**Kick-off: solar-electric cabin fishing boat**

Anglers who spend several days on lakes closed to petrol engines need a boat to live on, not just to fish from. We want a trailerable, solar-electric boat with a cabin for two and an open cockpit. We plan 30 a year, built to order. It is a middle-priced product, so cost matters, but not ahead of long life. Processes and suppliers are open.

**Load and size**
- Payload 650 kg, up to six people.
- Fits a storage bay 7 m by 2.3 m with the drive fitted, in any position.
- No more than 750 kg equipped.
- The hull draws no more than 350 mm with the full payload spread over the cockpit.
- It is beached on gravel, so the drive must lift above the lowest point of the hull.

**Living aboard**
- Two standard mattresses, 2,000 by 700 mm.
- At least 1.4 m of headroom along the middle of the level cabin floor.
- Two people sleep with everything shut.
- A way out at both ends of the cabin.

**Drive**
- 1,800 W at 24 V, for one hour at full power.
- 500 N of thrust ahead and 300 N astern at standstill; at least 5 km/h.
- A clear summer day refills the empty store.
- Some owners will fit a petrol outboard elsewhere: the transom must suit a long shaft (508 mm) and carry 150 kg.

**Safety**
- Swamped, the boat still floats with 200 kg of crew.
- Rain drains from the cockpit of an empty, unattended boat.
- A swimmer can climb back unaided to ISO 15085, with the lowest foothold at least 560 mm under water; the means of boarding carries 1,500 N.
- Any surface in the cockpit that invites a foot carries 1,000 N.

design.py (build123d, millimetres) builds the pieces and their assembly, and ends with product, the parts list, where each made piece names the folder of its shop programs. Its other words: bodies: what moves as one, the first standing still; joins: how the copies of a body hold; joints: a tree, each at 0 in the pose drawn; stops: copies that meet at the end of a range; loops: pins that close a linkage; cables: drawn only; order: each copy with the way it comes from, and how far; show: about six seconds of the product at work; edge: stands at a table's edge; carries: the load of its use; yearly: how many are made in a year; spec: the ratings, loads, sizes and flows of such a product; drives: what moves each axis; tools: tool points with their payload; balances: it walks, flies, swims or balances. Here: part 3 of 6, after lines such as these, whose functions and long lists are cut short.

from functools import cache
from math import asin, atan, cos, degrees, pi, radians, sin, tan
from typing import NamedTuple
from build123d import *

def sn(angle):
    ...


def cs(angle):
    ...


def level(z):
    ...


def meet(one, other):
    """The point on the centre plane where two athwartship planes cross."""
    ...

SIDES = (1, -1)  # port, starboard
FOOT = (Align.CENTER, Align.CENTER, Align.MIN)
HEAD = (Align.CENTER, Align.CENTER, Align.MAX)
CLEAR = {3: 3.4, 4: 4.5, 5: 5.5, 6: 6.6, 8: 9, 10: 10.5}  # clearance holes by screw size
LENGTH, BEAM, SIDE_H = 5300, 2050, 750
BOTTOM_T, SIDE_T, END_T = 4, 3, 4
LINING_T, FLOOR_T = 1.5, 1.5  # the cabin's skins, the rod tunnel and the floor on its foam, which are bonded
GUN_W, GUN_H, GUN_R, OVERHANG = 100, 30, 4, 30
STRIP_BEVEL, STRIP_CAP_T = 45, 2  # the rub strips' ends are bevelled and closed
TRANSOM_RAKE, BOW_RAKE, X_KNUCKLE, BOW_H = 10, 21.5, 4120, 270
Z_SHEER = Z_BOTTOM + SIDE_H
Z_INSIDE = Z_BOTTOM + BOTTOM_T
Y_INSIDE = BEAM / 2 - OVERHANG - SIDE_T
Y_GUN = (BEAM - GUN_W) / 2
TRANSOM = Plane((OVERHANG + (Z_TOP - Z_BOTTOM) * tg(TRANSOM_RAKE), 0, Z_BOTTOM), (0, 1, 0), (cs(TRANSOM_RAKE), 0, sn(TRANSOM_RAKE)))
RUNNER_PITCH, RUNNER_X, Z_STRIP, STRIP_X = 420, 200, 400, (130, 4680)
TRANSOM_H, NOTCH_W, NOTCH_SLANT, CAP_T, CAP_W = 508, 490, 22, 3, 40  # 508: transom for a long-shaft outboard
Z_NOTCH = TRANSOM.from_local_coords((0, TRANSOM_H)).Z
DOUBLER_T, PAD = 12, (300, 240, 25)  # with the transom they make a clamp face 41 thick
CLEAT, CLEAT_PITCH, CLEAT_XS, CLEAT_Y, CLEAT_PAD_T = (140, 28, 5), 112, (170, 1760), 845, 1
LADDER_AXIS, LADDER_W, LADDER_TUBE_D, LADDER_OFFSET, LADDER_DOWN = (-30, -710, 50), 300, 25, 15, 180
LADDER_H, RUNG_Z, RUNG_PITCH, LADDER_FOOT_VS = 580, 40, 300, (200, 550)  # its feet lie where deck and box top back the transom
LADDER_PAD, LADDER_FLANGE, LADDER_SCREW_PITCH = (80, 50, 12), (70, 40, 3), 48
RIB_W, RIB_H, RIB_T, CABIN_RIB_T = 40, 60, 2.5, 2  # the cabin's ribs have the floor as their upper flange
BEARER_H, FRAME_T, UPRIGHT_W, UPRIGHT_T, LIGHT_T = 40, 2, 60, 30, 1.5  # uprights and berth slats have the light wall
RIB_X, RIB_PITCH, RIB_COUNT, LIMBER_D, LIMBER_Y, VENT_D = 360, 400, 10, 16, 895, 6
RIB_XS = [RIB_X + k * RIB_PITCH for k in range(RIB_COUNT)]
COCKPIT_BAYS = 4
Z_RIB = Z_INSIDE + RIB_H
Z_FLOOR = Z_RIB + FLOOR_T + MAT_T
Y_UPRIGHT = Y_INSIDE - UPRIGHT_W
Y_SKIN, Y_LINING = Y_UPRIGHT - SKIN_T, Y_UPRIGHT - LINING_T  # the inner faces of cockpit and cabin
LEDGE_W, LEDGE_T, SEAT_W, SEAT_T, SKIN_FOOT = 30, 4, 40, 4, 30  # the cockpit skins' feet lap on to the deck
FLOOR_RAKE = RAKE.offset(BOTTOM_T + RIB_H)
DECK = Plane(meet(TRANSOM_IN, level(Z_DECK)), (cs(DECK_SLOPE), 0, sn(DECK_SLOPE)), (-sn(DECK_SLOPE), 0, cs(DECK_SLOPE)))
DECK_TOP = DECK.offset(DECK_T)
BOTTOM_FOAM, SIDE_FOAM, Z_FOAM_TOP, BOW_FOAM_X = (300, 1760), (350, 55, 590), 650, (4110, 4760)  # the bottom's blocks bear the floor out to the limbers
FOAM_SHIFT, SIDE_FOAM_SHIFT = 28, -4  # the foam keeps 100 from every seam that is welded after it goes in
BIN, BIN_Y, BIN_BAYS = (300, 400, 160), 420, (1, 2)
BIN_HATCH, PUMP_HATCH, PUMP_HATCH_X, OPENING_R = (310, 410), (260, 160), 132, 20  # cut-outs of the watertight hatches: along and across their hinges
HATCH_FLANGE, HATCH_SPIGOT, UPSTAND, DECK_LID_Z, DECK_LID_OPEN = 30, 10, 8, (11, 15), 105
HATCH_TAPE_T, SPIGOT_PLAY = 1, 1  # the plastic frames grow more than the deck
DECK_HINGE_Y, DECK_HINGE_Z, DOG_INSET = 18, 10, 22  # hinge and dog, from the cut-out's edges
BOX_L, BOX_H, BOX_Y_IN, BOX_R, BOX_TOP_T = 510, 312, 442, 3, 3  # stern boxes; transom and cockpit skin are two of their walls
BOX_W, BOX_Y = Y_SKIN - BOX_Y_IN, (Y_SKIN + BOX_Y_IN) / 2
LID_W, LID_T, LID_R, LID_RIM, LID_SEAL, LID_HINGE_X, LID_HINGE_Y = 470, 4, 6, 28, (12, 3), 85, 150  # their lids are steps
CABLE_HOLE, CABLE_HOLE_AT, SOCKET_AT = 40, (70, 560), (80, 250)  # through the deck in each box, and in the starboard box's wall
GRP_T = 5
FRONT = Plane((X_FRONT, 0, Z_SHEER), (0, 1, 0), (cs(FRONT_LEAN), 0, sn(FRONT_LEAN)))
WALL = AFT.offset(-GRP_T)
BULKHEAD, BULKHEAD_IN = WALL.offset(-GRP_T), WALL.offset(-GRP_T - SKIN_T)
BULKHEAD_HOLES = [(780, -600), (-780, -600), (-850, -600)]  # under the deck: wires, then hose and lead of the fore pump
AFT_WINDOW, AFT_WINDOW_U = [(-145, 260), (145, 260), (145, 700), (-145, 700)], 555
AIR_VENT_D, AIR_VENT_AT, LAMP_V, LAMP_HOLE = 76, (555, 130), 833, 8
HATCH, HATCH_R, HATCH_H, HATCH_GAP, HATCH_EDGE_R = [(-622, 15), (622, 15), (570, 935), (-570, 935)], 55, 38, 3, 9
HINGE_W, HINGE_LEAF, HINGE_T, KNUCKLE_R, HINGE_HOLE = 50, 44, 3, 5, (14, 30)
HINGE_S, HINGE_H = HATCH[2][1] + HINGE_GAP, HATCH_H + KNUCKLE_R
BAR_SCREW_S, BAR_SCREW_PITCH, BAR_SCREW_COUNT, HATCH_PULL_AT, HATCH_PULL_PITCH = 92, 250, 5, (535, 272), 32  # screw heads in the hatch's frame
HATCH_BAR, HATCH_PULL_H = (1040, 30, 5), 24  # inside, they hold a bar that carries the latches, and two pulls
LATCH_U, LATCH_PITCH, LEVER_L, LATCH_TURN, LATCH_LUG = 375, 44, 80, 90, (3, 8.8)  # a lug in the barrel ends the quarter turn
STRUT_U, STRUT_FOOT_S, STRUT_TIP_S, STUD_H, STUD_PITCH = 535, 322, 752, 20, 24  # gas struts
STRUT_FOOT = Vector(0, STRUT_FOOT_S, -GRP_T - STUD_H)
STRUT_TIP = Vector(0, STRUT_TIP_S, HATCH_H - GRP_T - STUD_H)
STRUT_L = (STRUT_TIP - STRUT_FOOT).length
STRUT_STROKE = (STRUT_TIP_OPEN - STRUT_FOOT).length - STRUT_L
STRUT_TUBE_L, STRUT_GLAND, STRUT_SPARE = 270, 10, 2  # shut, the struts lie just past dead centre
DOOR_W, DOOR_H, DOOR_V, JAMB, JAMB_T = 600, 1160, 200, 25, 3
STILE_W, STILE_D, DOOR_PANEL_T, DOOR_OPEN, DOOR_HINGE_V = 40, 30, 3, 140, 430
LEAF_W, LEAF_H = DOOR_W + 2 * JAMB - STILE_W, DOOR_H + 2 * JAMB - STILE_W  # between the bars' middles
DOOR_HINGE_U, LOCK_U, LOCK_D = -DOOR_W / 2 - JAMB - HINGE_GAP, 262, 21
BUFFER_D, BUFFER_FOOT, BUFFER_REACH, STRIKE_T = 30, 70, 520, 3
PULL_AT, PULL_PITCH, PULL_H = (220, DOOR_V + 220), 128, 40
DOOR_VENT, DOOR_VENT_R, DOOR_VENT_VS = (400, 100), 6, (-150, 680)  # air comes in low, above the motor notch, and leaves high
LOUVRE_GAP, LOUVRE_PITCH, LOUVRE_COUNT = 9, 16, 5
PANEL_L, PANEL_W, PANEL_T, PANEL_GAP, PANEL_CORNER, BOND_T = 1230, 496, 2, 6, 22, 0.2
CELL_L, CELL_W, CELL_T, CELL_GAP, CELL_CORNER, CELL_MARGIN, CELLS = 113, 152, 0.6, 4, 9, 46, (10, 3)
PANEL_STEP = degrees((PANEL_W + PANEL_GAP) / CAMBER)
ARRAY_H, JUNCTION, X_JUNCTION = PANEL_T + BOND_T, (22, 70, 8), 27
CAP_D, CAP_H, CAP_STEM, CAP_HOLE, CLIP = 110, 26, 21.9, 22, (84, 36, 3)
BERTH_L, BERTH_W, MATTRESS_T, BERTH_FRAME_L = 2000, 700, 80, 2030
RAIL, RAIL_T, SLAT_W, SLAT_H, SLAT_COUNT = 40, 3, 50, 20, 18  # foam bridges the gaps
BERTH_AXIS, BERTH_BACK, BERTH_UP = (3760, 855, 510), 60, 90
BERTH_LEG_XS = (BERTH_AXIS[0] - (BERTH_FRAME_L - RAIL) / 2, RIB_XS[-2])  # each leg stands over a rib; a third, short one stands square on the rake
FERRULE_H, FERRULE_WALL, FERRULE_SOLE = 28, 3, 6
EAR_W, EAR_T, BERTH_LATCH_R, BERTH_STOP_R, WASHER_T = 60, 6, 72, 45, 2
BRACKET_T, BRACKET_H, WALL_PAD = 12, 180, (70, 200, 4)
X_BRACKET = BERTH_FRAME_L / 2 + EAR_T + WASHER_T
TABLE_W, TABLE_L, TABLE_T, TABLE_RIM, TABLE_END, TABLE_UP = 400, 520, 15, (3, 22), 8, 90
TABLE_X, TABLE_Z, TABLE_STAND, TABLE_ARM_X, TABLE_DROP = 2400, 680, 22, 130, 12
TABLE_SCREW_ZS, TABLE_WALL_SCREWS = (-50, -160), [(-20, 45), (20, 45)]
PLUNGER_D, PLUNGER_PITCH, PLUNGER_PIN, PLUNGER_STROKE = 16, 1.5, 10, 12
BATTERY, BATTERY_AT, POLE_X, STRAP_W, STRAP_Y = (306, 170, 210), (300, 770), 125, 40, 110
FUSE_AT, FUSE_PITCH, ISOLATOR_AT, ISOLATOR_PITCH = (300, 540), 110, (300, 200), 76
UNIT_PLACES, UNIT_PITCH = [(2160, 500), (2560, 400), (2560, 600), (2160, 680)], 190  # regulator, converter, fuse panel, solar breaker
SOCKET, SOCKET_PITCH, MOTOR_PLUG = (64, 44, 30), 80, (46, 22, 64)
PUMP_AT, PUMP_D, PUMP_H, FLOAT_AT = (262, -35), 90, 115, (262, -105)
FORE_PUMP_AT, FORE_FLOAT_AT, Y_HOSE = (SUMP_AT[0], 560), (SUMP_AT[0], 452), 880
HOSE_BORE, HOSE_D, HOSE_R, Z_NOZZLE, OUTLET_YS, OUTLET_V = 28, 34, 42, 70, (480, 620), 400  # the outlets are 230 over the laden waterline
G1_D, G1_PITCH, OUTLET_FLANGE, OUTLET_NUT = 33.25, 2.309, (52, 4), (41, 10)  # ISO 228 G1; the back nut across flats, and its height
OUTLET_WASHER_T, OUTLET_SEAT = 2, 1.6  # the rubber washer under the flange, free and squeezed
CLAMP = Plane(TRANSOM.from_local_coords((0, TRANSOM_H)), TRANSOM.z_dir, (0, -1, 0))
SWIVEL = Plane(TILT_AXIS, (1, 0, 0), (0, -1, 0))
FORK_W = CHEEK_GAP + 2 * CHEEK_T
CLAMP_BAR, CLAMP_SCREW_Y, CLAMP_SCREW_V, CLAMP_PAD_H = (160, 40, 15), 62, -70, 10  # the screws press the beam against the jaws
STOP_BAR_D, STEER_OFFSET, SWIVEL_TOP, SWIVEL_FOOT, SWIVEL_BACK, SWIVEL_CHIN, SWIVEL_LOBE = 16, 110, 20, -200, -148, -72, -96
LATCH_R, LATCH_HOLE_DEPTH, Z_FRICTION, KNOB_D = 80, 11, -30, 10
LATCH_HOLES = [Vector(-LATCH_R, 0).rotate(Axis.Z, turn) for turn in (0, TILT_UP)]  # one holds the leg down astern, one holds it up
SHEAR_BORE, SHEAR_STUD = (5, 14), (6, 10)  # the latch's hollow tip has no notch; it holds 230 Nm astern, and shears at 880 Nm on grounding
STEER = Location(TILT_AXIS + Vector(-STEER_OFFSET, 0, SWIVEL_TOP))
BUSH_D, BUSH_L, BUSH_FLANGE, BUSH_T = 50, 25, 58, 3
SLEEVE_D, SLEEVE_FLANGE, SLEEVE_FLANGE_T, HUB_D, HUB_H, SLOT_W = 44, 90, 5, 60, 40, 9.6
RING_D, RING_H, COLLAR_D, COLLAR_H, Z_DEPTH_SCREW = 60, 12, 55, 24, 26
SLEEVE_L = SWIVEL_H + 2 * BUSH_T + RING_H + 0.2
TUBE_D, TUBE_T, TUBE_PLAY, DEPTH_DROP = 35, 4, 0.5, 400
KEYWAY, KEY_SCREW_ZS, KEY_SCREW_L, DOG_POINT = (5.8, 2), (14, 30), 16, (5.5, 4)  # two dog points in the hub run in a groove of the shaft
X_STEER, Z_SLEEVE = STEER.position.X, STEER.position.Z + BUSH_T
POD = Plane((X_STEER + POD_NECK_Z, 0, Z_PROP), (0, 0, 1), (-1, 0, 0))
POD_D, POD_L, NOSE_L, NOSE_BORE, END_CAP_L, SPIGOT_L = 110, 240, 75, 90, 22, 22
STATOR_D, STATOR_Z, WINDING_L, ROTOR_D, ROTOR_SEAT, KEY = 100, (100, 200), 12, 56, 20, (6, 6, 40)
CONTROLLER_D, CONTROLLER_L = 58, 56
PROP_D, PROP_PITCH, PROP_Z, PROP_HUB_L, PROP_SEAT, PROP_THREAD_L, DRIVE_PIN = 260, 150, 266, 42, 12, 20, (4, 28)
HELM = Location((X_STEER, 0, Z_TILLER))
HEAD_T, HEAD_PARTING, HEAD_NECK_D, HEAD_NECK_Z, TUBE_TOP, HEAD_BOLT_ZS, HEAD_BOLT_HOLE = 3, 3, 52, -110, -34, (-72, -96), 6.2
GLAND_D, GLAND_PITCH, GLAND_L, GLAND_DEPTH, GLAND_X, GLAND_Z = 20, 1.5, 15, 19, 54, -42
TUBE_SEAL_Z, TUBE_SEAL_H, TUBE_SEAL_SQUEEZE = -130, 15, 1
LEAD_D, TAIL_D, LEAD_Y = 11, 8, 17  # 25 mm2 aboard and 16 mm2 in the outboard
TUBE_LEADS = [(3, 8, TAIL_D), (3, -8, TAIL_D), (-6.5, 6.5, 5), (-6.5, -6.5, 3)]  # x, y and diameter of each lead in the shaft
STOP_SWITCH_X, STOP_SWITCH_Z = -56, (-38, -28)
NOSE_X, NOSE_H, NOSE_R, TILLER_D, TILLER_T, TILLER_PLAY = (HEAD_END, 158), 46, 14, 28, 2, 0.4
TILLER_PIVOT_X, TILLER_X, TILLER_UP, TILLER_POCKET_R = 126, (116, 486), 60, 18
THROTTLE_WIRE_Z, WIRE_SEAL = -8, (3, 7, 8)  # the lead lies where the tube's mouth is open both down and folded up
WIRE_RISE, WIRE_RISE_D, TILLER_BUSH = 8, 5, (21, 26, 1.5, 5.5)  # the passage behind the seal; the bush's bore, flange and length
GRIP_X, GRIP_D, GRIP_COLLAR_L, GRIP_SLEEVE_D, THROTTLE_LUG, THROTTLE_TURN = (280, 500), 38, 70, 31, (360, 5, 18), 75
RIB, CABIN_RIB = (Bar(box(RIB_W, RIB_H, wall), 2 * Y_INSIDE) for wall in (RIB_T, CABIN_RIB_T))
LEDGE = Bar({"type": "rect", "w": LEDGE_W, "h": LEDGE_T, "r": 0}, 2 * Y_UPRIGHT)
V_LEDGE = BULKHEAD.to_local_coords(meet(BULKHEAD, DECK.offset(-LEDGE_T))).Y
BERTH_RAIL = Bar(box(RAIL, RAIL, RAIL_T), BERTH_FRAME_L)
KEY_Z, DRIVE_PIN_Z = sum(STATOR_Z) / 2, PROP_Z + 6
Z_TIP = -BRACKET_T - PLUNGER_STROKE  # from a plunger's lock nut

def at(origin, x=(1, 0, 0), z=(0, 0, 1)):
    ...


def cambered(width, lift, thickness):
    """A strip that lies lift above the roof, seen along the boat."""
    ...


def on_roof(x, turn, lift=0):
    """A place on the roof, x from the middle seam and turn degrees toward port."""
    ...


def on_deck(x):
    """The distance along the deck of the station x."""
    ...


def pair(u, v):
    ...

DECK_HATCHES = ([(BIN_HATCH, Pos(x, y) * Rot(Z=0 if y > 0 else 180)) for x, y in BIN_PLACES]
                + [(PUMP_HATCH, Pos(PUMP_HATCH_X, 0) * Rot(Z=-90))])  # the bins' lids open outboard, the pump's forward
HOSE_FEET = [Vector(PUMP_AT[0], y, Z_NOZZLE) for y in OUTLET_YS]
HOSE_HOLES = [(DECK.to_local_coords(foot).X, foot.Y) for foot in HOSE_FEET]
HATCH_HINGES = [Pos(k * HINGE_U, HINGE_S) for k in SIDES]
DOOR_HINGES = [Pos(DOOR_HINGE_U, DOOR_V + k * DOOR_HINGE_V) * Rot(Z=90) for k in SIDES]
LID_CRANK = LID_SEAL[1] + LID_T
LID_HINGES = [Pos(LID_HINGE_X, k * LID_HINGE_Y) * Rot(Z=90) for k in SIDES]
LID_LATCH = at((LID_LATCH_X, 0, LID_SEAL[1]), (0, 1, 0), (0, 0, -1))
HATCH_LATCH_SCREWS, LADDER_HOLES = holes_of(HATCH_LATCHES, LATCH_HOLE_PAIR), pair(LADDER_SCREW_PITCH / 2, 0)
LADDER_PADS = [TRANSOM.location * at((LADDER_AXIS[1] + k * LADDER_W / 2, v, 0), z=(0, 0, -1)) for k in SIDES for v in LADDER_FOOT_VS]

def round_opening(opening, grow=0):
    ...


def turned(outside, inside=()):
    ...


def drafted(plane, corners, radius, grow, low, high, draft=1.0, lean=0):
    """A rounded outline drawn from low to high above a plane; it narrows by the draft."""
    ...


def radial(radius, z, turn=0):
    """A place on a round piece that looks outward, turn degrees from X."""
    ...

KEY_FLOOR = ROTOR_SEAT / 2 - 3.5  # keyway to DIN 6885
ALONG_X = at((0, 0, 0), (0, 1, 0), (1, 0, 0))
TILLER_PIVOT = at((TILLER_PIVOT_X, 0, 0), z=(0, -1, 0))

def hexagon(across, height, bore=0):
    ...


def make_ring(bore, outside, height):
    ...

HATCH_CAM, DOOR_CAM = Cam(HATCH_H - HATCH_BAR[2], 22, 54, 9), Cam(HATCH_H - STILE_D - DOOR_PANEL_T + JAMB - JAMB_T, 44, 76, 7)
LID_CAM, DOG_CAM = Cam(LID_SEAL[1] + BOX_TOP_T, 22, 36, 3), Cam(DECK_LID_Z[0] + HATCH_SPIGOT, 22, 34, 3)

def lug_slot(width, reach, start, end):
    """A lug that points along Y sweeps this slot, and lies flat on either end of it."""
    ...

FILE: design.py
def tongue(cam):
    with BuildPart() as blade:
        with BuildSketch(Plane.YZ):
            Polygon((-10, cam.barrel), (12, cam.barrel), (12, cam.grip), (cam.land, cam.grip), (cam.reach, cam.grip + cam.draw), (cam.reach, cam.barrel + 3),
                    (-10, cam.barrel + 3), align=None)
        extrude(amount=10, both=True)
        with BuildSketch(), Locations((0, cam.reach / 2 - 5)):
            SlotOverall(cam.reach + 10, 18, rotation=90)
        extrude(amount=cam.barrel + 3, mode=Mode.INTERSECT)
    return blade.part


def lever(z, turn=90):
    """A hand lever whose root is on the axis, at the height z."""
    with BuildPart() as handle:
        with BuildSketch(level(z)), Locations(Rot(Z=turn) * Pos(10 - LEVER_L / 2, 0)):
            SlotOverall(LEVER_L + 10, 18)
        extrude(amount=12)
    return handle.part


def latch_spindle(cam):
    with BuildPart() as spindle:
        add(turned([(10, 0.5), (10, 8), (14, 8), (14, 12), (10, 12), (10, cam.barrel + 1)]))
        add(tongue(cam))
        with Locations((0, 0, 10)):
            Box(*LATCH_LUG, 4, align=(Align.CENTER, Align.MIN, Align.CENTER))
    return spindle.part


def make_latch_cam(cam):
    """Its lever stands clear of the tongue, and is the handle by which hatch or door is pulled to."""
    with BuildPart() as latch:
        add([latch_spindle(cam), lever(cam.barrel + 22)])
        with Locations((0, 0, cam.barrel + 1)):
            Cylinder(7, 22, align=FOOT)
    return latch.part


LOCK_SQUARE, Z_LOCK_LEVER = 10, -52


def make_lock_cam():
    with BuildPart() as lock:
        add(make_latch_cam(DOOR_CAM))
        add(turned([(LOCK_D - 1, Z_LOCK_LEVER + 12), (LOCK_D - 1, -0.2), (10, -0.2), (10, 1)]))
        with Locations((0, 0, Z_LOCK_LEVER)):
            Box(LOCK_SQUARE, LOCK_SQUARE, 13, align=FOOT)
    return lock.part


def make_lock_lever():
    with BuildPart() as handle:
        add(lever(Z_LOCK_LEVER))
        Box(LOCK_SQUARE, LOCK_SQUARE, -4 * Z_LOCK_LEVER, mode=Mode.SUBTRACT)
    return handle.part


def make_lid_cam():
    """Its wing stands only just proud of the step."""
    with BuildPart() as latch:
        add([latch_spindle(LID_CAM), turned([(LOCK_D - 1, -LID_T), (LOCK_D - 1, -0.2), (10, -0.2), (10, 1)])])
        with Locations((0, 0, -LID_T)):
            Box(4, LOCK_D - 2, 6, align=HEAD)
    return latch.part


def bar_handle(pitch, height):
    with BuildPart() as pull:
        with Locations([(0, k * pitch / 2) for k in SIDES]):
            Cylinder(6, height, align=FOOT)
            Hole(2.5, 10)
        with Locations(at((0, 0, height), z=(0, 1, 0))):
            add(turned([(14, -pitch / 2 - 14, 2), (14, pitch / 2 + 14, 2)]))
    return pull.part


def make_door_pull():
    return bar_handle(PULL_PITCH, PULL_H)


def make_hatch_pull():
    return bar_handle(HATCH_PULL_PITCH, HATCH_PULL_H)


LADDER_HINGES = [at((0, k * LADDER_W / 2, 0), z=(0, -1, 0)) for k in SIDES]
LADDER_FEET = [Pos(LADDER_AXIS).inverse() * pad * Pos(Z=LADDER_PAD[2]) for pad in LADDER_PADS]
RUNG_D, EYE_R, EYE_W, LADDER_PIN_D = 22, 8, 8, 6


def ladder_half(side, rungs, eyes, eye_w):
    """Two stiles that stand beside the hinge's pin, with their rungs and eyes; the tubes are drawn solid."""
    x = side * LADDER_OFFSET
    with BuildPart() as half:
        with Locations([(x, k * LADDER_W / 2) for k in SIDES]):
            add(turned([(LADDER_TUBE_D, 0), (LADDER_TUBE_D, LADDER_H, 3)]))
        with Locations([at((x, 0, z), z=(0, 1, 0)) for z in rungs]):
            Cylinder(RUNG_D / 2, LADDER_W)
        with Locations(LADDER_HINGES):
            Cylinder(EYE_R + 0.3, LADDER_TUBE_D, mode=Mode.SUBTRACT)
        with BuildSketch(*[place * Pos(Z=y) for place in LADDER_HINGES for y in eyes]):
            Circle(EYE_R)
            Polygon(*[(0, 0), (x, EYE_R), (x, 4 * EYE_R), (0, EYE_R)][::side], align=None)
        extrude(amount=eye_w / 2, both=True)
    return half.part


def make_ladder_frame():
    """The fixed half, on four stand-offs; the jaws of its stowing clips are left off."""
    with BuildPart() as frame:
        add(ladder_half(1, (RUNG_Z, RUNG_Z + RUNG_PITCH), [k * 0.75 * EYE_W for k in SIDES], EYE_W / 2))
        for foot in LADDER_FEET:
            with BuildSketch(foot):
                RectangleRounded(*LADDER_FLANGE[:2], 8)
                with Locations(LADDER_HOLES):
                    Circle(CLEAR[6] / 2, mode=Mode.SUBTRACT)
            extrude(amount=LADDER_FLANGE[2])
            with Locations(foot):
                Cylinder(RUNG_D / 2, (foot.position.X - LADDER_OFFSET) / cs(TRANSOM_RAKE), align=FOOT)
        with Locations(LADDER_HINGES):
            Cylinder(LADDER_PIN_D / 2, 2 * EYE_W)
            with Locations((LADDER_OFFSET, LADDER_H - 60)):
                Box(2 * LADDER_OFFSET - LADDER_TUBE_D / 2, 20, 12, align=(Align.MAX, Align.CENTER, Align.CENTER))
    return frame.part


def make_ladder_steps():
    """Folded up; let down, its stiles butt against those of the fixed half."""
    with BuildPart() as steps:
        add(ladder_half(-1, [k * RUNG_PITCH - RUNG_Z for k in (1, 2)], [0], EYE_W - 0.4))
        with Locations(LADDER_HINGES):
            Cylinder(LADDER_PIN_D / 2 + 0.05, EYE_W, mode=Mode.SUBTRACT)
    return steps.part


def deck_hinge(opening):
    """On the hinge of a deck hatch, looking along it."""
    return at((0, opening[1] / 2 + DECK_HINGE_Y, DECK_HINGE_Z), (0, 1, 0), (1, 0, 0))


def deck_dog(opening):
    """Under the lid of a deck hatch, looking down, the tongue away from the hinge."""
    return at((0, DOG_INSET - opening[1] / 2, DECK_LID_Z[0]), z=(0, 0, -1))


def deck_hatch_frame(opening):
    """A flange on the deck, a spigot through it, and an upstand for the gasket."""
    rest = [Vector(-along, DECK_LID_Z[1] - DECK_HINGE_Z).rotate(Axis.Z, -DECK_LID_OPEN) for along in (0, 9)]
    with BuildPart() as frame:
        extrude(round_opening(opening, HATCH_FLANGE), 3)
        extrude(round_opening(opening, -SPIGOT_PLAY), -HATCH_SPIGOT)
        extrude(round_opening(opening, 4), UPSTAND)
        extrude(round_opening(opening, -4), 2 * HATCH_SPIGOT, both=True, mode=Mode.SUBTRACT)
        with BuildSketch(deck_hinge(opening)):  # the open lid leans on this
            Polygon(*rest, (11, rest[1].Y), (11, 1 - DECK_HINGE_Z), (rest[0].X, 1 - DECK_HINGE_Z), align=None)
        extrude(amount=60, both=True)
        with Locations(deck_hinge(opening)):
            Cylinder(2.5, 150)
            with Locations([(0, -2, k * 70) for k in SIDES]):
                Box(10, 14, 10)
    return frame.part


def deck_hatch_gasket(opening):
    with BuildPart() as gasket:
        extrude(level(UPSTAND) * (round_opening(opening, 4) - round_opening(opening, -4)), DECK_LID_Z[0] - UPSTAND)
    return gasket.part


def deck_hatch_lid(opening):
    under, top = DECK_LID_Z
    with BuildPart() as lid:
        extrude(level(4) * round_opening(opening, 11), top - 4)
        chamfer(lid.faces().sort_by(Axis.Z)[-1].edges(), 1.5)
        extrude(round_opening(opening, 8), under, mode=Mode.SUBTRACT)
        with Locations(deck_hinge(opening)):
            Cylinder(4.8, 129.6)
            with Locations((-1, top - DECK_HINGE_Z)):
                Box(9, top - under, 129.6, align=(Align.MAX, Align.MAX, Align.CENTER))
            Hole(2.55)
        with Locations(deck_dog(opening)):
            Cylinder(10, DOG_CAM.barrel - 0.1, align=FOOT)
            Hole(5.05)
    return lid.part


def make_deck_dog():
    head = DECK_LID_Z[0] - DECK_LID_Z[1]
    with BuildPart() as dog:
        add([turned([(30, head - 2), (30, head), (10, head), (10, DOG_CAM.barrel + 1)]), tongue(DOG_CAM)])
        with Locations((0, 0, head - 2)):
            Box(5, 28, 5, align=HEAD)
    return dog.part


def make_bin_hatch_frame():
    return deck_hatch_frame(BIN_HATCH)


def make_bin_hatch_gasket():
    return deck_hatch_gasket(BIN_HATCH)


def make_bin_lid():
    return deck_hatch_lid(BIN_HATCH)


def make_pump_hatch_frame():
    return deck_hatch_frame(PUMP_HATCH)


def make_pump_hatch_gasket():
    return deck_hatch_gasket(PUMP_HATCH)


def make_pump_lid():
    return deck_hatch_lid(PUMP_HATCH)


def make_strut_bracket(reach):
    with BuildPart() as bracket:
        with Locations((11, 0)):
            Box(reach - 2, STUD_PITCH + 16, 5, align=(Align.MIN, Align.CENTER, Align.MIN))
            Box(4, 18, STUD_H + 9, align=(Align.MIN, Align.CENTER, Align.MIN))
        with Locations(ALONG_X * Pos(Y=STUD_H)):
            add(turned([(12, -7), (12, -5.2), (8, -5.2), (8, 5.2), (12, 5.2), (12, 12)]))
        with Locations([(reach, k * STUD_PITCH / 2) for k in SIDES]):
            Hole(2.5)
    return bracket.part


def make_strut_tube():
    with BuildPart() as tube:
        add(turned([(8, 5), (8, 16), (18, 20), (18, STRUT_TUBE_L, 1)]))
        with Locations((0, 0, STRUT_TUBE_L - STRUT_GLAND)):
            Cylinder(7, STRUT_STROKE + 14 + STRUT_SPARE, align=HEAD, mode=Mode.SUBTRACT)
            Cylinder(4.05, STRUT_GLAND, align=FOOT, mode=Mode.SUBTRACT)
        with Locations(ALONG_X):
            Cylinder(8, 10)
            Hole(4.05)
    return tube.part


def make_strut_rod():
    piston = STRUT_TUBE_L - STRUT_GLAND - STRUT_STROKE
    with BuildPart() as rod:
        add(turned([(13.9, piston - 14), (13.9, piston), (8, piston), (8, STRUT_L - 5)]))
        with Locations(Pos(Z=STRUT_L) * ALONG_X):
            Cylinder(8, 10)
            Hole(4.05)
    return rod.part


def make_plunger_body(nose=0):
    """With its lock nut, which stands on the origin."""
    with BuildPart() as body:
        add(hexagon(24, 8))
        add(turned([(PLUNGER_D, -BRACKET_T - nose), (PLUNGER_D, 36)]))
        with Locations((0, 0, 14)):
            add(hexagon(17, 8))
        Hole(PLUNGER_PIN / 2 + 0.02)
        with Locations((0, 0, 4)):
            Cylinder(6.6, 3 + PLUNGER_STROKE, align=FOOT, mode=Mode.SUBTRACT)
    return body.part


def make_plunger_pin():
    return turned([(PLUNGER_PIN, Z_TIP, 1), (PLUNGER_PIN, 4), (13, 4), (13, 7), (PLUNGER_PIN, 7), (PLUNGER_PIN, 36.2), (18, 36.2),
                   (18, 46), (31, 51), (31, 58, 2)])


def make_tapped_pin():
    """A plunger's pin that takes a tip of one's own."""
    with BuildPart() as pin:
        add(make_plunger_pin())
        split(bisect_by=Plane.XY)
        Cylinder(SHEAR_STUD[0] / 2, SHEAR_STUD[1] + 2, align=FOOT, mode=Mode.SUBTRACT)
    return pin.part


def make_thumb_screw(length):
    with BuildPart() as screw:
        add(turned([(KNOB_D, -length, 1), (KNOB_D, 0), (19, 0), (19, 15), (50, 18), (50, 32, 3)]))
        with PolarLocations(30, 7):
            Cylinder(8.5, 70, mode=Mode.SUBTRACT)
    return screw.part


def make_cable_gland():
    with BuildPart() as gland:
        add(turned([(GLAND_D, -GLAND_L, 0.8), (GLAND_D, 0), (23, 0), (23, 21), (16, 26)]))
        with Locations((0, 0, 0), (0, 0, 9)):
            add(hexagon(24, 6))
        Hole(TAIL_D / 2)
    return gland.part


def make_tube_seal():
    with BuildPart() as seal:
        Cylinder(TUBE_D / 2 - TUBE_T + TUBE_SEAL_SQUEEZE, TUBE_SEAL_H, align=FOOT)
        chamfer(seal.edges().sort_by(Axis.Z)[0], 2 * TUBE_SEAL_SQUEEZE)
        for x, y, d in TUBE_LEADS:
            with Locations((x, y)):
                Hole(d / 2)
    return seal.part


CLAMP_SCREW_L = 90


def make_clamp_screw():
    """Its tip is the origin."""
    with BuildPart() as screw:
        add(turned([(8, 0, 0.5), (8, 7), (10, 7), (10, CLAMP_SCREW_L - 12), (18, CLAMP_SCREW_L - 12), (18, CLAMP_SCREW_L + 4, 2)]))
        with Locations(Pos(Z=CLAMP_SCREW_L - 4) * ALONG_X):
            add(turned([(12, -36, 2), (12, -27), (8, -27), (8, 27), (12, 27), (12, 36, 2)]))
    return screw.part


def make_thrust_pad():
    return turned([(28, 0), (28, 3), (16, CLAMP_PAD_H)], [(0, 4), (8.1, 4), (8.1, CLAMP_PAD_H)])


def make_table_bracket():
    """The wall leg of a self-locking folding bracket; the origin is on its pin."""
    back = TABLE_STAND - 3
    with BuildPart() as leg:
        with BuildSketch(Plane.XZ.offset(-TABLE_STAND)), Locations((0, -70)):
            RectangleRounded(60, 256, 6)
        extrude(amount=3)
        with Locations([(k * 13.5, back / 2 - 4, -1) for k in SIDES]):
            Box(3, back + 8, 18)
        with Locations(ALONG_X):
            Cylinder(3, 30)
        with Locations(Plane.XZ):
            with Locations(TABLE_WALL_SCREWS):
                Hole(CLEAR[4] / 2)
            with Locations([(0, z) for z in TABLE_SCREW_ZS]):
                Hole(5)
    return leg.part


def make_table_arm():
    back = TABLE_STAND - 3
    with BuildPart() as arm:
        with BuildSketch(Plane.YZ):
            Polygon((-TABLE_DROP, back), (-TABLE_DROP, -195), (back, -195), (back, -185), (8, -170), (8, 3), align=None)
        extrude(amount=11.8, both=True)
        with Locations((0, 3 - TABLE_DROP, -20)):
            Box(19, 40, 200, align=(Align.CENTER, Align.MIN, Align.MAX), mode=Mode.SUBTRACT)
        with Locations(ALONG_X):
            Hole(3.05)
        with Locations([Plane.XZ.location * Pos(0, z) for z in TABLE_SCREW_ZS]):
            Hole(CLEAR[4] / 2)
    return arm.part


def make_ferrule():
    """Its sole is the origin."""
    with BuildPart() as ferrule:
        with BuildSketch():
            RectangleRounded(RAIL + 2 * FERRULE_WALL, RAIL + 2 * FERRULE_WALL, BERTH_RAIL.section["r"] + FERRULE_WALL)
        extrude(amount=FERRULE_H)
        fillet(ferrule.faces().sort_by(Axis.Z)[0].edges(), FERRULE_WALL)
        with BuildSketch(level(FERRULE_SOLE)):
            RectangleRounded(RAIL - 0.6, RAIL - 0.6, BERTH_RAIL.section["r"])
        extrude(amount=FERRULE_H, mode=Mode.SUBTRACT)
    return ferrule.part


def make_mattress():
    with BuildPart() as mattress:
        Box(BERTH_L, BERTH_W, MATTRESS_T, align=FOOT)
        fillet(mattress.edges(), 20)
    return mattress.part


def make_solar_laminate():
    """The origin is the middle of its inner end."""
    with BuildPart() as laminate:
        extrude(cambered(PANEL_W, BOND_T, PANEL_T), PANEL_L, dir=(1, 0, 0))
        with Locations([Pos(x, k * PANEL_W / 2) * Rot(Z=45) for x in (0, PANEL_L) for k in SIDES]):
            Box(PANEL_CORNER / cs(45), PANEL_CORNER / cs(45), 40, mode=Mode.SUBTRACT)
    return laminate.part


def make_solar_cells():
    """Thirty cells on their ribbons, with the junction box."""
    pitch = (CELL_L + CELL_GAP, CELL_W + CELL_GAP)
    middle = CELL_MARGIN + CELLS[0] * pitch[0] / 2
    with BuildSketch() as cell:
        Rectangle(CELL_L, CELL_W)
        chamfer(cell.vertices(), CELL_CORNER)
    with BuildPart() as cells:
        with BuildSketch():
            with Locations((middle, 0)), GridLocations(*pitch, *CELLS):
                add(cell.sketch)
            with Locations((CELL_MARGIN - 18, 0)):
                Rectangle(10, CELLS[1] * pitch[1] - CELL_W / 2)
                with GridLocations(0, pitch[1], 1, CELLS[1]):
                    Rectangle(CELLS[0] * pitch[0], 3, align=(Align.MIN, Align.CENTER))
        extrude(amount=20, both=True)
        extrude(cambered(PANEL_W, ARRAY_H + BOND_T / 2, CELL_T), PANEL_L, dir=(1, 0, 0), mode=Mode.INTERSECT)
        with Locations((X_JUNCTION - PANEL_GAP / 2, 0, ARRAY_H + BOND_T)):
            Box(*JUNCTION, align=FOOT)
    return cells.part


def make_roof_cap():
    with BuildPart() as cap:
        add(turned([(CAP_STEM, -3 * GRP_T), (CAP_STEM, 0), (CAP_D, 0), (CAP_D - 6, CAP_H, 4)],
                   [(CAP_STEM - 5, -3 * GRP_T), (CAP_STEM - 5, 3), (CAP_D - 12, 3), (CAP_D - 16, CAP_H - 3), (0, CAP_H - 3), (0, CAP_H)]))
        with Locations((0, 0, CAP_H - 2)):
            Box(2 * X_JUNCTION + 10, CAP_D / 2, CAP_H - 6, align=HEAD)  # the terminal block
        with Locations([at((k * X_JUNCTION, j * CAP_D / 2, 7), z=(0, 1, 0)) for k in SIDES for j in SIDES]):
            Hole(3.5, CAP_D / 4)
    return cap.part


def make_air_vent():
    with BuildPart() as vent:
        add(turned([(AIR_VENT_D, -12), (AIR_VENT_D, 0), (110, 0), (104, 8, 2)], [(AIR_VENT_D - 5, -12), (AIR_VENT_D - 5, 5), (0, 5), (0, 8)]))
        with GridLocations(0, 12, 1, 4):
            Box(50, 5, 30, mode=Mode.SUBTRACT)
    return vent.part


def make_door_vent():
    """Its blades fall outward; the insect screen behind them is left off."""
    with BuildPart() as vent:
        with BuildSketch():
            RectangleRounded(DOOR_VENT[0] + 24, DOOR_VENT[1] + 24, DOOR_VENT_R + 6)
        extrude(amount=6, taper=30)
        with BuildSketch():
            RectangleRounded(DOOR_VENT[0] - 1, DOOR_VENT[1] - 1, DOOR_VENT_R)
        extrude(amount=-10)
        with Locations((0, 0, -2)), GridLocations(0, LOUVRE_PITCH, 1, LOUVRE_COUNT):
            Box(DOOR_VENT[0] - 16, LOUVRE_GAP, 40, rotation=(45, 0, 0), mode=Mode.SUBTRACT)
    return vent.part


def make_door_lamp():
    with BuildPart() as lamp:
        with BuildSketch():
            SlotOverall(110, 26)
        extrude(amount=20)
        fillet(lamp.faces().sort_by(Axis.Z)[-1].edges(), 6)
    return lamp.part


def make_door_buffer():
    """A magnet on a post; it holds the open door by its strike."""
    with BuildPart() as buffer:
        add(turned([(BUFFER_FOOT, 0), (BUFFER_FOOT, 6), (24, 16), (20, BUFFER_AT.Z)]))
        with Locations((DECK_TOP.location * Pos(BUFFER_AT.X, BUFFER_AT.Y)).inverse() * STRIKE_OPEN):
            add(turned([(BUFFER_D, 0, 1), (BUFFER_D, BUFFER_D, 4)]))
    return buffer.part


def make_door_strike():
    return turned([(BUFFER_D + 4, 0), (BUFFER_D + 4, STRIKE_T, 1)])


def make_bin():
    with BuildPart() as tub:
        plan = [(j * (BIN[0] / 2 - 10), k * (BIN[1] / 2 - 10)) for j, k in ((1, 1), (-1, 1), (-1, -1), (1, -1))]
        add(drafted(Plane.XY, plan, 20, 0, 0, BIN[2], -3))
        add(drafted(Plane.XY, plan, 20, -2.5, 2.5, BIN[2] + 1, -3), mode=Mode.SUBTRACT)
    return tub.part


def make_grommet(wall, hole=CABLE_HOLE, lip=3):
    rim = hole + 2 * lip
    return turned([(rim, -3), (rim, 0), (hole, 0), (hole, wall), (rim, wall), (rim, wall + 3)], [(hole - 6, -3), (hole - 6, wall + 3)])


POLE_H = 14


def make_battery():
    with BuildPart() as battery:
        Box(*BATTERY, align=FOOT)
        fillet(battery.edges().filter_by(Axis.Z), 10)
        with Locations([(k * POLE_X, 0, BATTERY[2]) for k in SIDES]):
            Cylinder(11, 4, align=FOOT)
            Cylinder(4, POLE_H, align=FOOT)  # M8 studs
    return battery.part

def make_battery_strap():
    half, high = BATTERY[1] / 2, BATTERY[2]
    with BuildPart() as strap:
        with BuildSketch(Plane.YZ):
            Rectangle(2 * half + 4, high + 2, align=(Align.CENTER, Align.MIN))
            Rectangle(2 * STRAP_Y + 24, 3, align=(Align.CENTER, Align.MIN))
            Rectangle(2 * half, high, align=(Align.CENTER, Align.MIN), mode=Mode.SUBTRACT)
        extrude(amount=STRAP_W / 2, both=True)
        with Locations([(0, k * STRAP_Y) for k in SIDES]):
            Hole(CLEAR[4] / 2)
    return strap.part


def make_pole_boot():
    """Stretched over the pole's collar, it covers the stud and its lugs; the leads leave through its skirt."""
    with BuildPart() as boot:
        add(turned([(32, 0), (32, POLE_H + 6, 4)], [(21.4, 0, 0.8), (21.4, POLE_H + 3), (0, POLE_H + 3), (0, POLE_H + 6)]))
        with Locations(at((0, 0, 9), z=(0, 1, 0))):
            Hole(LEAD_D / 2 + 0.5)
    return boot.part


def cased(size, pitch):
    """An electrical unit on a foot with two screw holes."""
    with BuildPart() as unit:
        with BuildSketch():
            RectangleRounded(pitch + 18, size[1], 5)
        extrude(amount=3)
        with BuildSketch():
            RectangleRounded(*size[:2], 6)
        extrude(amount=size[2])
        with Locations(pair(pitch / 2, 0)):
            Hole(CLEAR[4] / 2)
    return unit.part


MAIN_FUSE, ISOLATOR, REGULATOR, CONVERTER, FUSE_PANEL = (90, 36, 34), (60, 60, 40), (170, 130, 60), (170, 70, 36), (170, 110, 40)
SOLAR_BREAKER = (170, 80, 50)


def make_fuse_holder():
    return cased(MAIN_FUSE, FUSE_PITCH)


def make_isolator():
    with BuildPart() as isolator:
        add(cased(ISOLATOR, ISOLATOR_PITCH))
        Cylinder(22, ISOLATOR[2] + 6, align=FOOT)
        Box(10, 44, ISOLATOR[2] + 22, align=FOOT)
    return isolator.part


def make_solar_breaker():
    with BuildPart() as breaker:
        add(cased(SOLAR_BREAKER, UNIT_PITCH))
        Box(36, 14, SOLAR_BREAKER[2] + 12, align=FOOT)
    return breaker.part


def make_motor_socket():
    with BuildPart() as socket:
        add(cased(SOCKET, SOCKET_PITCH))
        extrude(level(6) * plug_outline(0.2), SOCKET[2], mode=Mode.SUBTRACT)
    return socket.part


def plug_outline(grow=0):
    """One corner is cut, so that it goes in one way only."""
    with BuildSketch() as outline:
        Rectangle(MOTOR_PLUG[0] + 2 * grow, MOTOR_PLUG[1] + 2 * grow)
        chamfer(outline.vertices().sort_by_distance((*MOTOR_PLUG[:2], 0))[0], 5)
    return outline.sketch


def make_motor_plug():
    with BuildPart() as plug:
        extrude(level(6) * plug_outline(), MOTOR_PLUG[2])
    return plug.part


def make_regulator():
    with BuildPart() as regulator:
        add(cased(REGULATOR, UNIT_PITCH))
        with Locations((25, 20, REGULATOR[2])):
            Box(60, 36, 2, mode=Mode.SUBTRACT)
        with Locations((0, 15 - REGULATOR[1] / 2, REGULATOR[2])), GridLocations(22, 0, 6, 1):
            Hole(4, 6)
    return regulator.part


def make_converter():
    with BuildPart() as converter:
        add(cased(CONVERTER, UNIT_PITCH))
        with Locations((0, 0, CONVERTER[2])), GridLocations(0, 10, 1, 6):
            Box(CONVERTER[0], 5, 16, mode=Mode.SUBTRACT)
    return converter.part


def make_fuse_panel():
    with BuildPart() as panel:
        add(cased(FUSE_PANEL, UNIT_PITCH))
        with Locations((0, 26, FUSE_PANEL[2])), GridLocations(50, 0, 3, 1):
            Cylinder(17, 8)
        with Locations((0, -26, FUSE_PANEL[2])), GridLocations(30, 0, 5, 1):
            Box(18, 30, 10)
    return panel.part


NOZZLE = (PUMP_D / 2 + 6, PUMP_D / 2 + 30)
OUTLET_BARB, OUTLET_THREAD_END = (END_T + 14, END_T + 38), END_T + OUTLET_NUT[1] + 2


def make_bilge_pump():
    with BuildPart() as pump:
        add(turned([(PUMP_D, 0), (PUMP_D, 55), (PUMP_D - 18, 65), (PUMP_D - 18, PUMP_H, 6)]))
        with Locations((0, 0, 3)):
            Cylinder(PUMP_D / 2 - 3, 48, align=FOOT, mode=Mode.SUBTRACT)
        with Locations((0, 0, 11)), PolarLocations(PUMP_D / 2, 16):  # the strainer
            Box(10, 8, 14, mode=Mode.SUBTRACT)
        with Locations(at((0, NOZZLE[1], Z_NOZZLE - Z_INSIDE), z=(0, 1, 0))):
            Cylinder(HOSE_BORE / 2, NOZZLE[1] - PUMP_D / 2 + 4, align=HEAD)
            Hole(HOSE_BORE / 2 - 2, NOZZLE[1])
    return pump.part


def make_float_switch():
    with BuildPart() as switch:
        Box(100, 40, 38, align=FOOT)
        fillet(switch.edges().filter_by(Axis.Y).group_by(Axis.Z)[-1], 12)
    return switch.part


def make_outlet():
    """Its back nut draws it on to a rubber washer; it is free to swell in its hole."""
    flange, face = OUTLET_FLANGE[0], -OUTLET_SEAT - OUTLET_FLANGE[1]
    return turned([(flange, face, 1.5), (flange, -OUTLET_SEAT), (G1_D, -OUTLET_SEAT), (G1_D, OUTLET_THREAD_END), (HOSE_BORE, OUTLET_THREAD_END),
                   (HOSE_BORE, OUTLET_BARB[1])], [(HOSE_BORE - 4, face), (HOSE_BORE - 4, OUTLET_BARB[1])])


HOSE_STARTS = [Vector(x, y + NOZZLE[0], Z_NOZZLE) for x, y in (PUMP_AT, FORE_PUMP_AT)]


def hose(k, *corners):
    """From a pump round these corners, up through the deck into the port stern box, and aft to its outlet."""
    end = TRANSOM.from_local_coords((OUTLET_YS[k], OUTLET_V, OUTLET_BARB[0]))
    top = meet(Plane(HOSE_FEET[k], z_dir=DECK.x_dir), Plane(end, z_dir=TRANSOM.y_dir))
    with BuildPart() as tube:
        with BuildLine() as path:
            FilletPolyline(*[Vector(p) - HOSE_STARTS[k] for p in (HOSE_STARTS[k], *corners, (top.X, end.Y, top.Z), end)], radius=HOSE_R)
        with BuildSketch(Plane.XZ):
            Circle(HOSE_D / 2)
            Circle(HOSE_BORE / 2, mode=Mode.SUBTRACT)
        sweep(path=path.line)
    return tube.part


def make_bilge_hose():
    """Through the port knee."""
    return hose(0, HOSE_FEET[0])


def make_fore_hose():
    """Out of the sump, aft along the port wall, through the bulkhead and under the deck."""
    x, z_mat, hole = FORE_PUMP_AT[0], Z_FLOOR + HOSE_D / 2 + 1, BULKHEAD_IN.from_local_coords(BULKHEAD_HOLES[1])
    inside, outside = hole - WALL.z_dir * 70, hole + WALL.z_dir * 70
    foot = meet(Plane(HOSE_FEET[1], z_dir=DECK.x_dir), level(outside.Z))
    return hose(1, (x, 670, Z_NOZZLE), (x, 760, z_mat), (x, Y_HOSE, z_mat), (hole.X + 280, Y_HOSE, z_mat), inside, outside, (foot.X, hole.Y, foot.Z),
                (foot.X, OUTLET_YS[1], foot.Z))


def make_hose_clip():
    with BuildPart() as clip:
        add(make_ring(HOSE_D, HOSE_D + 1.6, 9))
        with Locations((0, HOSE_D / 2 + 3.5, 4.5)):
            Box(16, 6.4, 9)
    return clip.part


def make_stator():
    low, high = STATOR_Z
    return turned([(STATOR_D - 8, low - WINDING_L, 3), (STATOR_D - 8, low), (STATOR_D - 0.05, low), (STATOR_D - 0.05, high), (STATOR_D - 8, high),
                   (STATOR_D - 8, high + WINDING_L, 3)],
                  [(ROTOR_D + 6, low - WINDING_L), (ROTOR_D + 6, low), (ROTOR_D + 2, low), (ROTOR_D + 2, high), (ROTOR_D + 6, high),
                   (ROTOR_D + 6, high + WINDING_L)])


def make_rotor():
    with BuildPart() as rotor:
        add(turned([(ROTOR_D, STATOR_Z[0], 1), (ROTOR_D, STATOR_Z[1], 1)], [(ROTOR_SEAT, STATOR_Z[0]), (ROTOR_SEAT, STATOR_Z[1])]))
        with Locations((0, 0, KEY_Z)):
            Box(KEY_FLOOR + KEY[1] + 0.3, KEY[0], POD_L, align=(Align.MIN, Align.CENTER, Align.CENTER), mode=Mode.SUBTRACT)
    return rotor.part


def make_controller():
    return turned([(CONTROLLER_D, 0, 2), (CONTROLLER_D, CONTROLLER_L, 1)])


BLADE = [(22, 36, 9), (45, 52, 7), (75, 66, 5), (105, 58, 3.5), (122, 36, 2.5), (PROP_D / 2 - 0.5, 12, 2)]  # radius, chord, thickness


def make_propeller():
    with BuildPart() as blade:
        for radius, chord, thickness in BLADE:
            with BuildSketch(Plane.YZ.offset(radius)), Locations((0, PROP_HUB_L / 2)):
                Ellipse(chord / 2, thickness / 2, rotation=degrees(atan(PROP_PITCH / (2 * pi * radius))))
        loft()
    with BuildPart() as propeller:
        add(turned([(66, 0, 1), (58, PROP_HUB_L, 4)], [(PROP_SEAT, 0), (PROP_SEAT, PROP_HUB_L)]))
        with PolarLocations(0, 3):
            add(blade.part)
        Box(DRIVE_PIN[1] + 1, DRIVE_PIN[0] + 0.1, DRIVE_PIN_Z - PROP_Z + DRIVE_PIN[0] / 2 + 0.2, align=FOOT, mode=Mode.SUBTRACT)
    return propeller.part


GRIP_L, Z_GRIP_SCREW = GRIP_X[1] - GRIP_X[0], 20
Z_LUG, Z_GRIP_END = THROTTLE_LUG[0] - GRIP_X[0], TILLER_X[1] - GRIP_X[0]


def make_grip_sleeve():
    """The fixed part of the twist grip: a collar with its button, and a long journal with the sensor in its end."""
    with BuildPart() as sleeve:
        add(turned([(GRIP_D + 2, 0, 2), (GRIP_D + 2, GRIP_COLLAR_L), (GRIP_SLEEVE_D, GRIP_COLLAR_L), (GRIP_SLEEVE_D, Z_GRIP_END + 8)],
                   [(TILLER_D + 0.1, 0, 0.5), (TILLER_D + 0.1, Z_GRIP_END), (0, Z_GRIP_END), (0, Z_GRIP_END + 8)]))
        with Locations(radial(GRIP_D / 2 - 2, GRIP_COLLAR_L - 8, 90)):
            add(turned([(14, 0), (14, 18, 3)]))
        with Locations((0, THROTTLE_LUG[2] - 0.2, Z_LUG)):
            Box(THROTTLE_LUG[1], 3, THROTTLE_LUG[1], align=(Align.CENTER, Align.MAX, Align.CENTER))
        with Locations(radial(GRIP_D / 2 + 1, Z_GRIP_SCREW, -90)):
            Hole(2, GRIP_D / 2)  # M4
    return sleeve.part


def make_grip():
    start, bore = GRIP_COLLAR_L + 0.3, GRIP_SLEEVE_D + 0.2
    with BuildPart() as grip:
        add(turned([(GRIP_D + 2, start), (GRIP_D + 2, Z_LUG + 5), (GRIP_D - 3, Z_LUG + 14), (GRIP_D, 150), (GRIP_D - 2, GRIP_L, 3)],
                   [(bore, start), (bore, Z_GRIP_END + 8.3), (0, Z_GRIP_END + 8.3), (0, GRIP_L)]))
        extrude(level(Z_LUG) * lug_slot(*THROTTLE_LUG[1:], -THROTTLE_TURN, THROTTLE_TURN), THROTTLE_LUG[1] / 2 + 0.2, both=True, mode=Mode.SUBTRACT)
    return grip.part


def make_wire_seal():
    bore, outside, length = WIRE_SEAL[0], WIRE_SEAL[1] + 0.8, WIRE_SEAL[2] - 1
    return turned([(outside, 0, 0.8), (outside, length, 0.8)], [(bore, 0), (bore, length)])


def make_tiller_bush():
    """Lines the tube's mouth, and is flared toward the lead."""
    bore, flange, flange_t, length = TILLER_BUSH
    seat = TILLER_D - 2 * TILLER_T + 0.05
    with BuildPart() as bush:
        add(turned([(flange, -flange_t), (flange, 0), (seat, 0), (seat, length, 0.5)], [(bore, -flange_t), (bore, length)]))
        bore_ends = [e for e in bush.edges().filter_by(GeomType.CIRCLE).sort_by(Axis.Z) if e.radius < bore / 2 + 0.01]
        fillet(bore_ends[0], 2)
    return bush.part


STOP_SWITCH_L = 20


def make_stop_switch():
    """With the lanyard's key under its button."""
    return turned([(16, -20, 2), (16, -14), (26, -13), (26, -9), (18, -9), (22, 0), (12, 0), (12, STOP_SWITCH_L)])


# ================================================================ where each copy goes
FLIP = Rot(X=180)


def fore_and_aft(y, thickness):
    """A plate drawn in side view, standing on the line y."""
    return at((0, y + thickness / 2, 0), z=(0, -1, 0))


def athwart(x, length, z):
    return at((x, -length / 2, z), (0, 1, 0))


def standing(x, y, z):
    return at((x, y, z), (0, 0, 1), (1, 0, 0))


def framed(width, height, z, up=1):
    """The places of a mitred frame's bars: two uprights, then two rails."""
    bars = (((1, 0, 0), width, height), ((-1, 0, 0), width, height), ((0, 1, 0), height, width), ((0, -1, 0), height, width))
    return [at(Vector(out) * reach / 2 - (along := Vector(out).cross(Vector(0, 0, up))) * length / 2 + Vector(0, 0, z), along, (0, 0, up))
            for out, reach, length in bars]


def spots(place, points, z=0):
    """Places on a plane or on a placed piece, z above it."""
    return [(place.location if isinstance(place, Plane) else place) * Pos(p[0], p[1], z) for p in points]


def flipped(places):
    return [p * FLIP for p in places]


Z_GUN = Z_SHEER - GUN_H / 2
RAKE_RIB_S, RAKE_BAY_S = (RIB_PITCH, 2 * RIB_PITCH), [(k + 0.5) * RIB_PITCH - FOAM_SHIFT for k in range(3)]
RIB_PLACES = [athwart(x, RIB.length, Z_RIB - RIB_H / 2) for x in RIB_XS] + [FLOOR_RAKE.location * athwart(s, RIB.length, -RIB_H / 2) for s in RAKE_RIB_S]
NOTCH_CAPS = [at((0, k * NOTCH_W / 2, Z_NOTCH), z=(0, -cs(NOTCH_SLANT), k * sn(NOTCH_SLANT))) * Pos(Z=min(k, 0) * CAP_T) for k in SIDES]
TRANSOM_TOP = TRANSOM.location * Pos(Y=TRANSOM_H)
STRIP_CAPS = [at((x, k * (Y_INSIDE + SIDE_T), Z_STRIP), (0, 0, -end * k), (end * sn(STRIP_BEVEL), k * cs(STRIP_BEVEL), 0))
              for k in SIDES for x, end in zip(STRIP_X, (-1, 1))]
BEARER_SEATS = [DECK.location * at((on_deck(x) - k * UPRIGHT_T / 2, k * Y_UPRIGHT, -BEARER_H), (k, 0, 0), (0, 0, -1)) for k in SIDES for x in RIB_XS[:COCKPIT_BAYS]]
CORNER_STRIPS = [BULKHEAD.location * at((-k * (Y_UPRIGHT + LEDGE_T / 2), V_LEDGE, LEDGE_W / 2), (0, 1, 0), (1, 0, 0)) for k in SIDES]
CLEATS = [Pos(x, k * Y_GUN, Z_SHEER) * Rot(Z=90 - 90 * k) for k in SIDES
          for x in CLEAT_XS] + [at((LENGTH, k * CLEAT_Y, Z_GUN), (0, 1, 0), (1, 0, 0)) for k in SIDES]
CLEAT_SCREWS = [s for cleat in CLEATS for s in spots(cleat, pair(CLEAT_PITCH / 2, 0), CLEAT_PAD_T + CLEAT[2])]
BOXES = spots(DECK_TOP, [(0, k * BOX_Y) for k in SIDES])
BOX_FACES = [b * Pos(Z=BOX_H + BOX_TOP_T) for b in BOXES]
BOX_HINGES, BOX_LATCHES = [b * p for b in BOX_FACES for p in LID_HINGES], [b * LID_LATCH for b in BOX_FACES]
LID_AXIS = DECK_TOP.from_local_coords((LID_HINGE_X, 0, BOX_H + BOX_TOP_T + LID_CRANK + KNUCKLE_R))
TO_RAIL = Vector(GUN_W - GUN_R, 0, Z_SHEER - GUN_R) - LID_AXIS
LID_OPEN = TO_RAIL.get_angle(DECK.x_dir) + degrees(asin((KNUCKLE_R - GUN_R) / TO_RAIL.length))  # past upright, it leans on the quarter rail
DECK_OPENINGS = [DECK_TOP.location * place for _, place in DECK_HATCHES]
DECK_LIDS = [place * Pos(Z=HATCH_TAPE_T) for place in DECK_OPENINGS]
DECK_DOGS = [lid * deck_dog(opening) for lid, (opening, _) in zip(DECK_LIDS, DECK_HATCHES)]
BATTERIES = spots(DECK_TOP, [(BATTERY_AT[0], k * BATTERY_AT[1]) for k in SIDES])
DECK_HOLES = spots(DECK, [(CABLE_HOLE_AT[0], k * CABLE_HOLE_AT[1]) for k in SIDES] + HOSE_HOLES)
WIRE_HOLES = spots(BULKHEAD_IN, BULKHEAD_HOLES)
ISOLATOR_PLACE, SOCKET_PLACE = (DECK_TOP.location * at((x, -BOX_Y_IN, z), z=(0, 1, 0)) for x, z in (ISOLATOR_AT, SOCKET_AT))
FUSE_PLACES = spots(DECK_TOP, [(FUSE_AT[0], k * FUSE_AT[1]) for k in SIDES])
UNITS = [at((x, -Y_LINING, z), (-1, 0, 0), (0, 1, 0)) for x, z in UNIT_PLACES]
OUTLETS = spots(TRANSOM, [(y, OUTLET_V) for y in OUTLET_YS])
PUMPS, FLOATS = [Pos(*p, Z_INSIDE) for p in (PUMP_AT, FORE_PUMP_AT)], [Pos(*p, Z_INSIDE) for p in (FLOAT_AT, FORE_FLOAT_AT)]


def ledge_under(plate, wall):
    """A ledge on a wall, under the end of a plate."""
    x = plate.to_local_coords(meet(plate.offset(-LEDGE_T), wall)).X
    return plate.location * athwart(x - LEDGE_W / 2, LEDGE.length, -LEDGE_T / 2)


def beside(x, side):
    """A block of foam that hangs from its top, against a side of the hull."""
    return at((x, side * (Y_INSIDE - SIDE_FOAM[1] / 2), Z_FOAM_TOP), (0, 0, -1), (0, 1, 0))


DOOR = WALL.location * Pos(Y=DOOR_V)
JAMBS, LEAF_BARS = ([DOOR * p for p in bars] for bars in (framed(DOOR_W, DOOR_H, JAMB_T, -1), framed(LEAF_W, LEAF_H, HATCH_H - STILE_D / 2)))
DOOR_AXIS = Axis((DOOR_HINGE_U, DOOR_V, HINGE_H), (0, -1, 0)).located(WALL.location)
STRIKE = DOOR * Pos(DOOR_HINGE_U + BUFFER_REACH, -LEAF_H / 2, HATCH_H)
STRIKE_OPEN = Location(DOOR_AXIS.position, DOOR_AXIS.direction, DOOR_OPEN) * Pos(-DOOR_AXIS.position) * STRIKE * Pos(Z=STRIKE_T)
BUFFER_AT = DECK_TOP.to_local_coords((STRIKE_OPEN * Pos(Z=BUFFER_D / 2)).position)
HINGES = [FRONT.location * p for p in HATCH_HINGES] + [WALL.location * p for p in DOOR_HINGES]
STRUTS = [FRONT.location * at(STRUT_FOOT + Vector(k * STRUT_U, 0, 0), z=STRUT_TIP - STRUT_FOOT) for k in SIDES]
AFT_PANES = spots(WALL, pair(AFT_WINDOW_U, 0), -GRP_T / 2)
HATCH_PANE = FRONT.location * Pos(Z=HATCH_H - GRP_T / 2)
PANELS = [on_roof(k * PANEL_GAP / 2, j * PANEL_STEP) * Rot(Z=90 - 90 * k) for k in SIDES for j in (-1, 0, 1)]
X_ARRAY, ARRAY_EDGE = PANEL_L + PANEL_GAP / 2, 1.5 * PANEL_STEP
CLIPS = ([on_roof(k * X_ARRAY, j * PANEL_STEP / 2, ARRAY_H) * Rot(Z=90 * k) for k in SIDES for j in SIDES]
         + [on_roof(0, j * ARRAY_EDGE, ARRAY_H) * Rot(Z=90 + 90 * j) for j in SIDES]
         + [on_roof(k * X_ARRAY, j * ARRAY_EDGE, ARRAY_H) * Rot(Z=90 - 90 * j - 45 * j * k) * Pos(Y=-CLIP[1] - 4) for k in SIDES for j in SIDES])

BERTHS = [Pos(BERTH_AXIS[0], k * BERTH_AXIS[1], BERTH_AXIS[2]) * Rot(Z=90 - 90 * k) for k in SIDES]
Z_RAIL, Y_RAILS = -MATTRESS_T - RAIL / 2, (BERTH_BACK - RAIL / 2, BERTH_BACK - BERTH_W + RAIL / 2)
SLAT_XS = [(k / (SLAT_COUNT - 1) - 0.5) * (BERTH_FRAME_L - SLAT_W) for k in range(SLAT_COUNT)]
LEG_YS, IN_FERRULE = [k * (BERTH_AXIS[1] + Y_RAILS[1]) for k in SIDES], standing(0, 0, FERRULE_SOLE)
LEG_SOLES, BOW_LEG_SOLES = [Pos(x, y, Z_FLOOR) for y in LEG_YS for x in BERTH_LEG_XS], spots(FLOOR_RAKE, [(RIB_PITCH, y) for y in LEG_YS], FLOOR_T)


def berth_ends(x, y=0, z=0):
    """Places that look outward from both ends of both berths, x from their middle; the forward end first."""
    return [berth * at((end * side * x, y, z), (0, 1, 0), (end * side, 0, 0)) for berth, side in zip(BERTHS, SIDES) for end in SIDES]


def berth_plates(x, thickness):
    return [berth * at((end * side * (x + thickness / 2) - thickness / 2, 0, 0), (0, 1, 0), (1, 0, 0)) for berth, side in zip(BERTHS, SIDES) for end in SIDES]


WALL_PADS = [at((BERTH_AXIS[0] + end * (X_BRACKET + BRACKET_T / 2), k * Y_LINING, BERTH_AXIS[2]), z=(0, -k, 0)) for k in SIDES for end in SIDES]
PLUNGERS = [*berth_ends(X_BRACKET + BRACKET_T, -BERTH_LATCH_R)[1::2], SWIVEL.location * Pos(LATCH_HOLES[0]) * FLIP * Pos(Z=FORK_W / 2)]
TABLE = Pos(TABLE_X, Y_LINING - TABLE_STAND, TABLE_Z)
TABLE_FACE = TABLE * at((0, -TABLE_DROP, 0), z=(0, -1, 0))
TABLE_RIMS = [TABLE_FACE * Pos(Y=TABLE_END - TABLE_L / 2) * p for p in framed(TABLE_W + TABLE_RIM[0], TABLE_L + TABLE_RIM[0], TABLE_RIM[1] / 2)]

CLAMP_FACE = END_T + DOUBLER_T + PAD[2]
CLAMP_PADS = [CLAMP.location * at((CLAMP_FACE, CLAMP_SCREW_V, k * CLAMP_SCREW_Y), (0, 1, 0), (1, 0, 0)) for k in SIDES]
SLEEVE_PLACE, Z_COLLAR = STEER * Pos(Z=BUSH_T), Z_SLEEVE + HUB_H + DEPTH_DROP
COLLAR, RING = Pos(X_STEER, 0, Z_COLLAR), SLEEVE_PLACE * Pos(Z=-SLEEVE_L)
THUMB_L = 25
THUMB_SCREWS = [STEER * radial(SLEEVE_D / 2 + THUMB_L, Z_FRICTION - SWIVEL_TOP, 180), SLEEVE_PLACE * radial(TUBE_D / 2 + THUMB_L, Z_DEPTH_SCREW, 180)]
KEY_SCREWS = [SLEEVE_PLACE * radial(TUBE_D / 2 - KEYWAY[1] + 0.2 + KEY_SCREW_L, z, 90) for z in KEY_SCREW_ZS]
HEAD_BOLTS = [HELM * radial(HEAD_NECK_D / 2, z, 180) for z in HEAD_BOLT_ZS] + [HELM * TILLER_PIVOT * Pos(Z=HEAD_NECK_D / 2)]
HEAD_NUTS = [p * FLIP * Pos(Z=HEAD_NECK_D) for p in HEAD_BOLTS]
GRIP = HELM * Pos(X=GRIP_X[0]) * ALONG_X
STOP_SWITCH = HELM * Pos(STOP_SWITCH_X, 0, STOP_SWITCH_Z[0])


def in_pod(*zs):
    return [POD.location * Pos(Z=z) for z in zs]
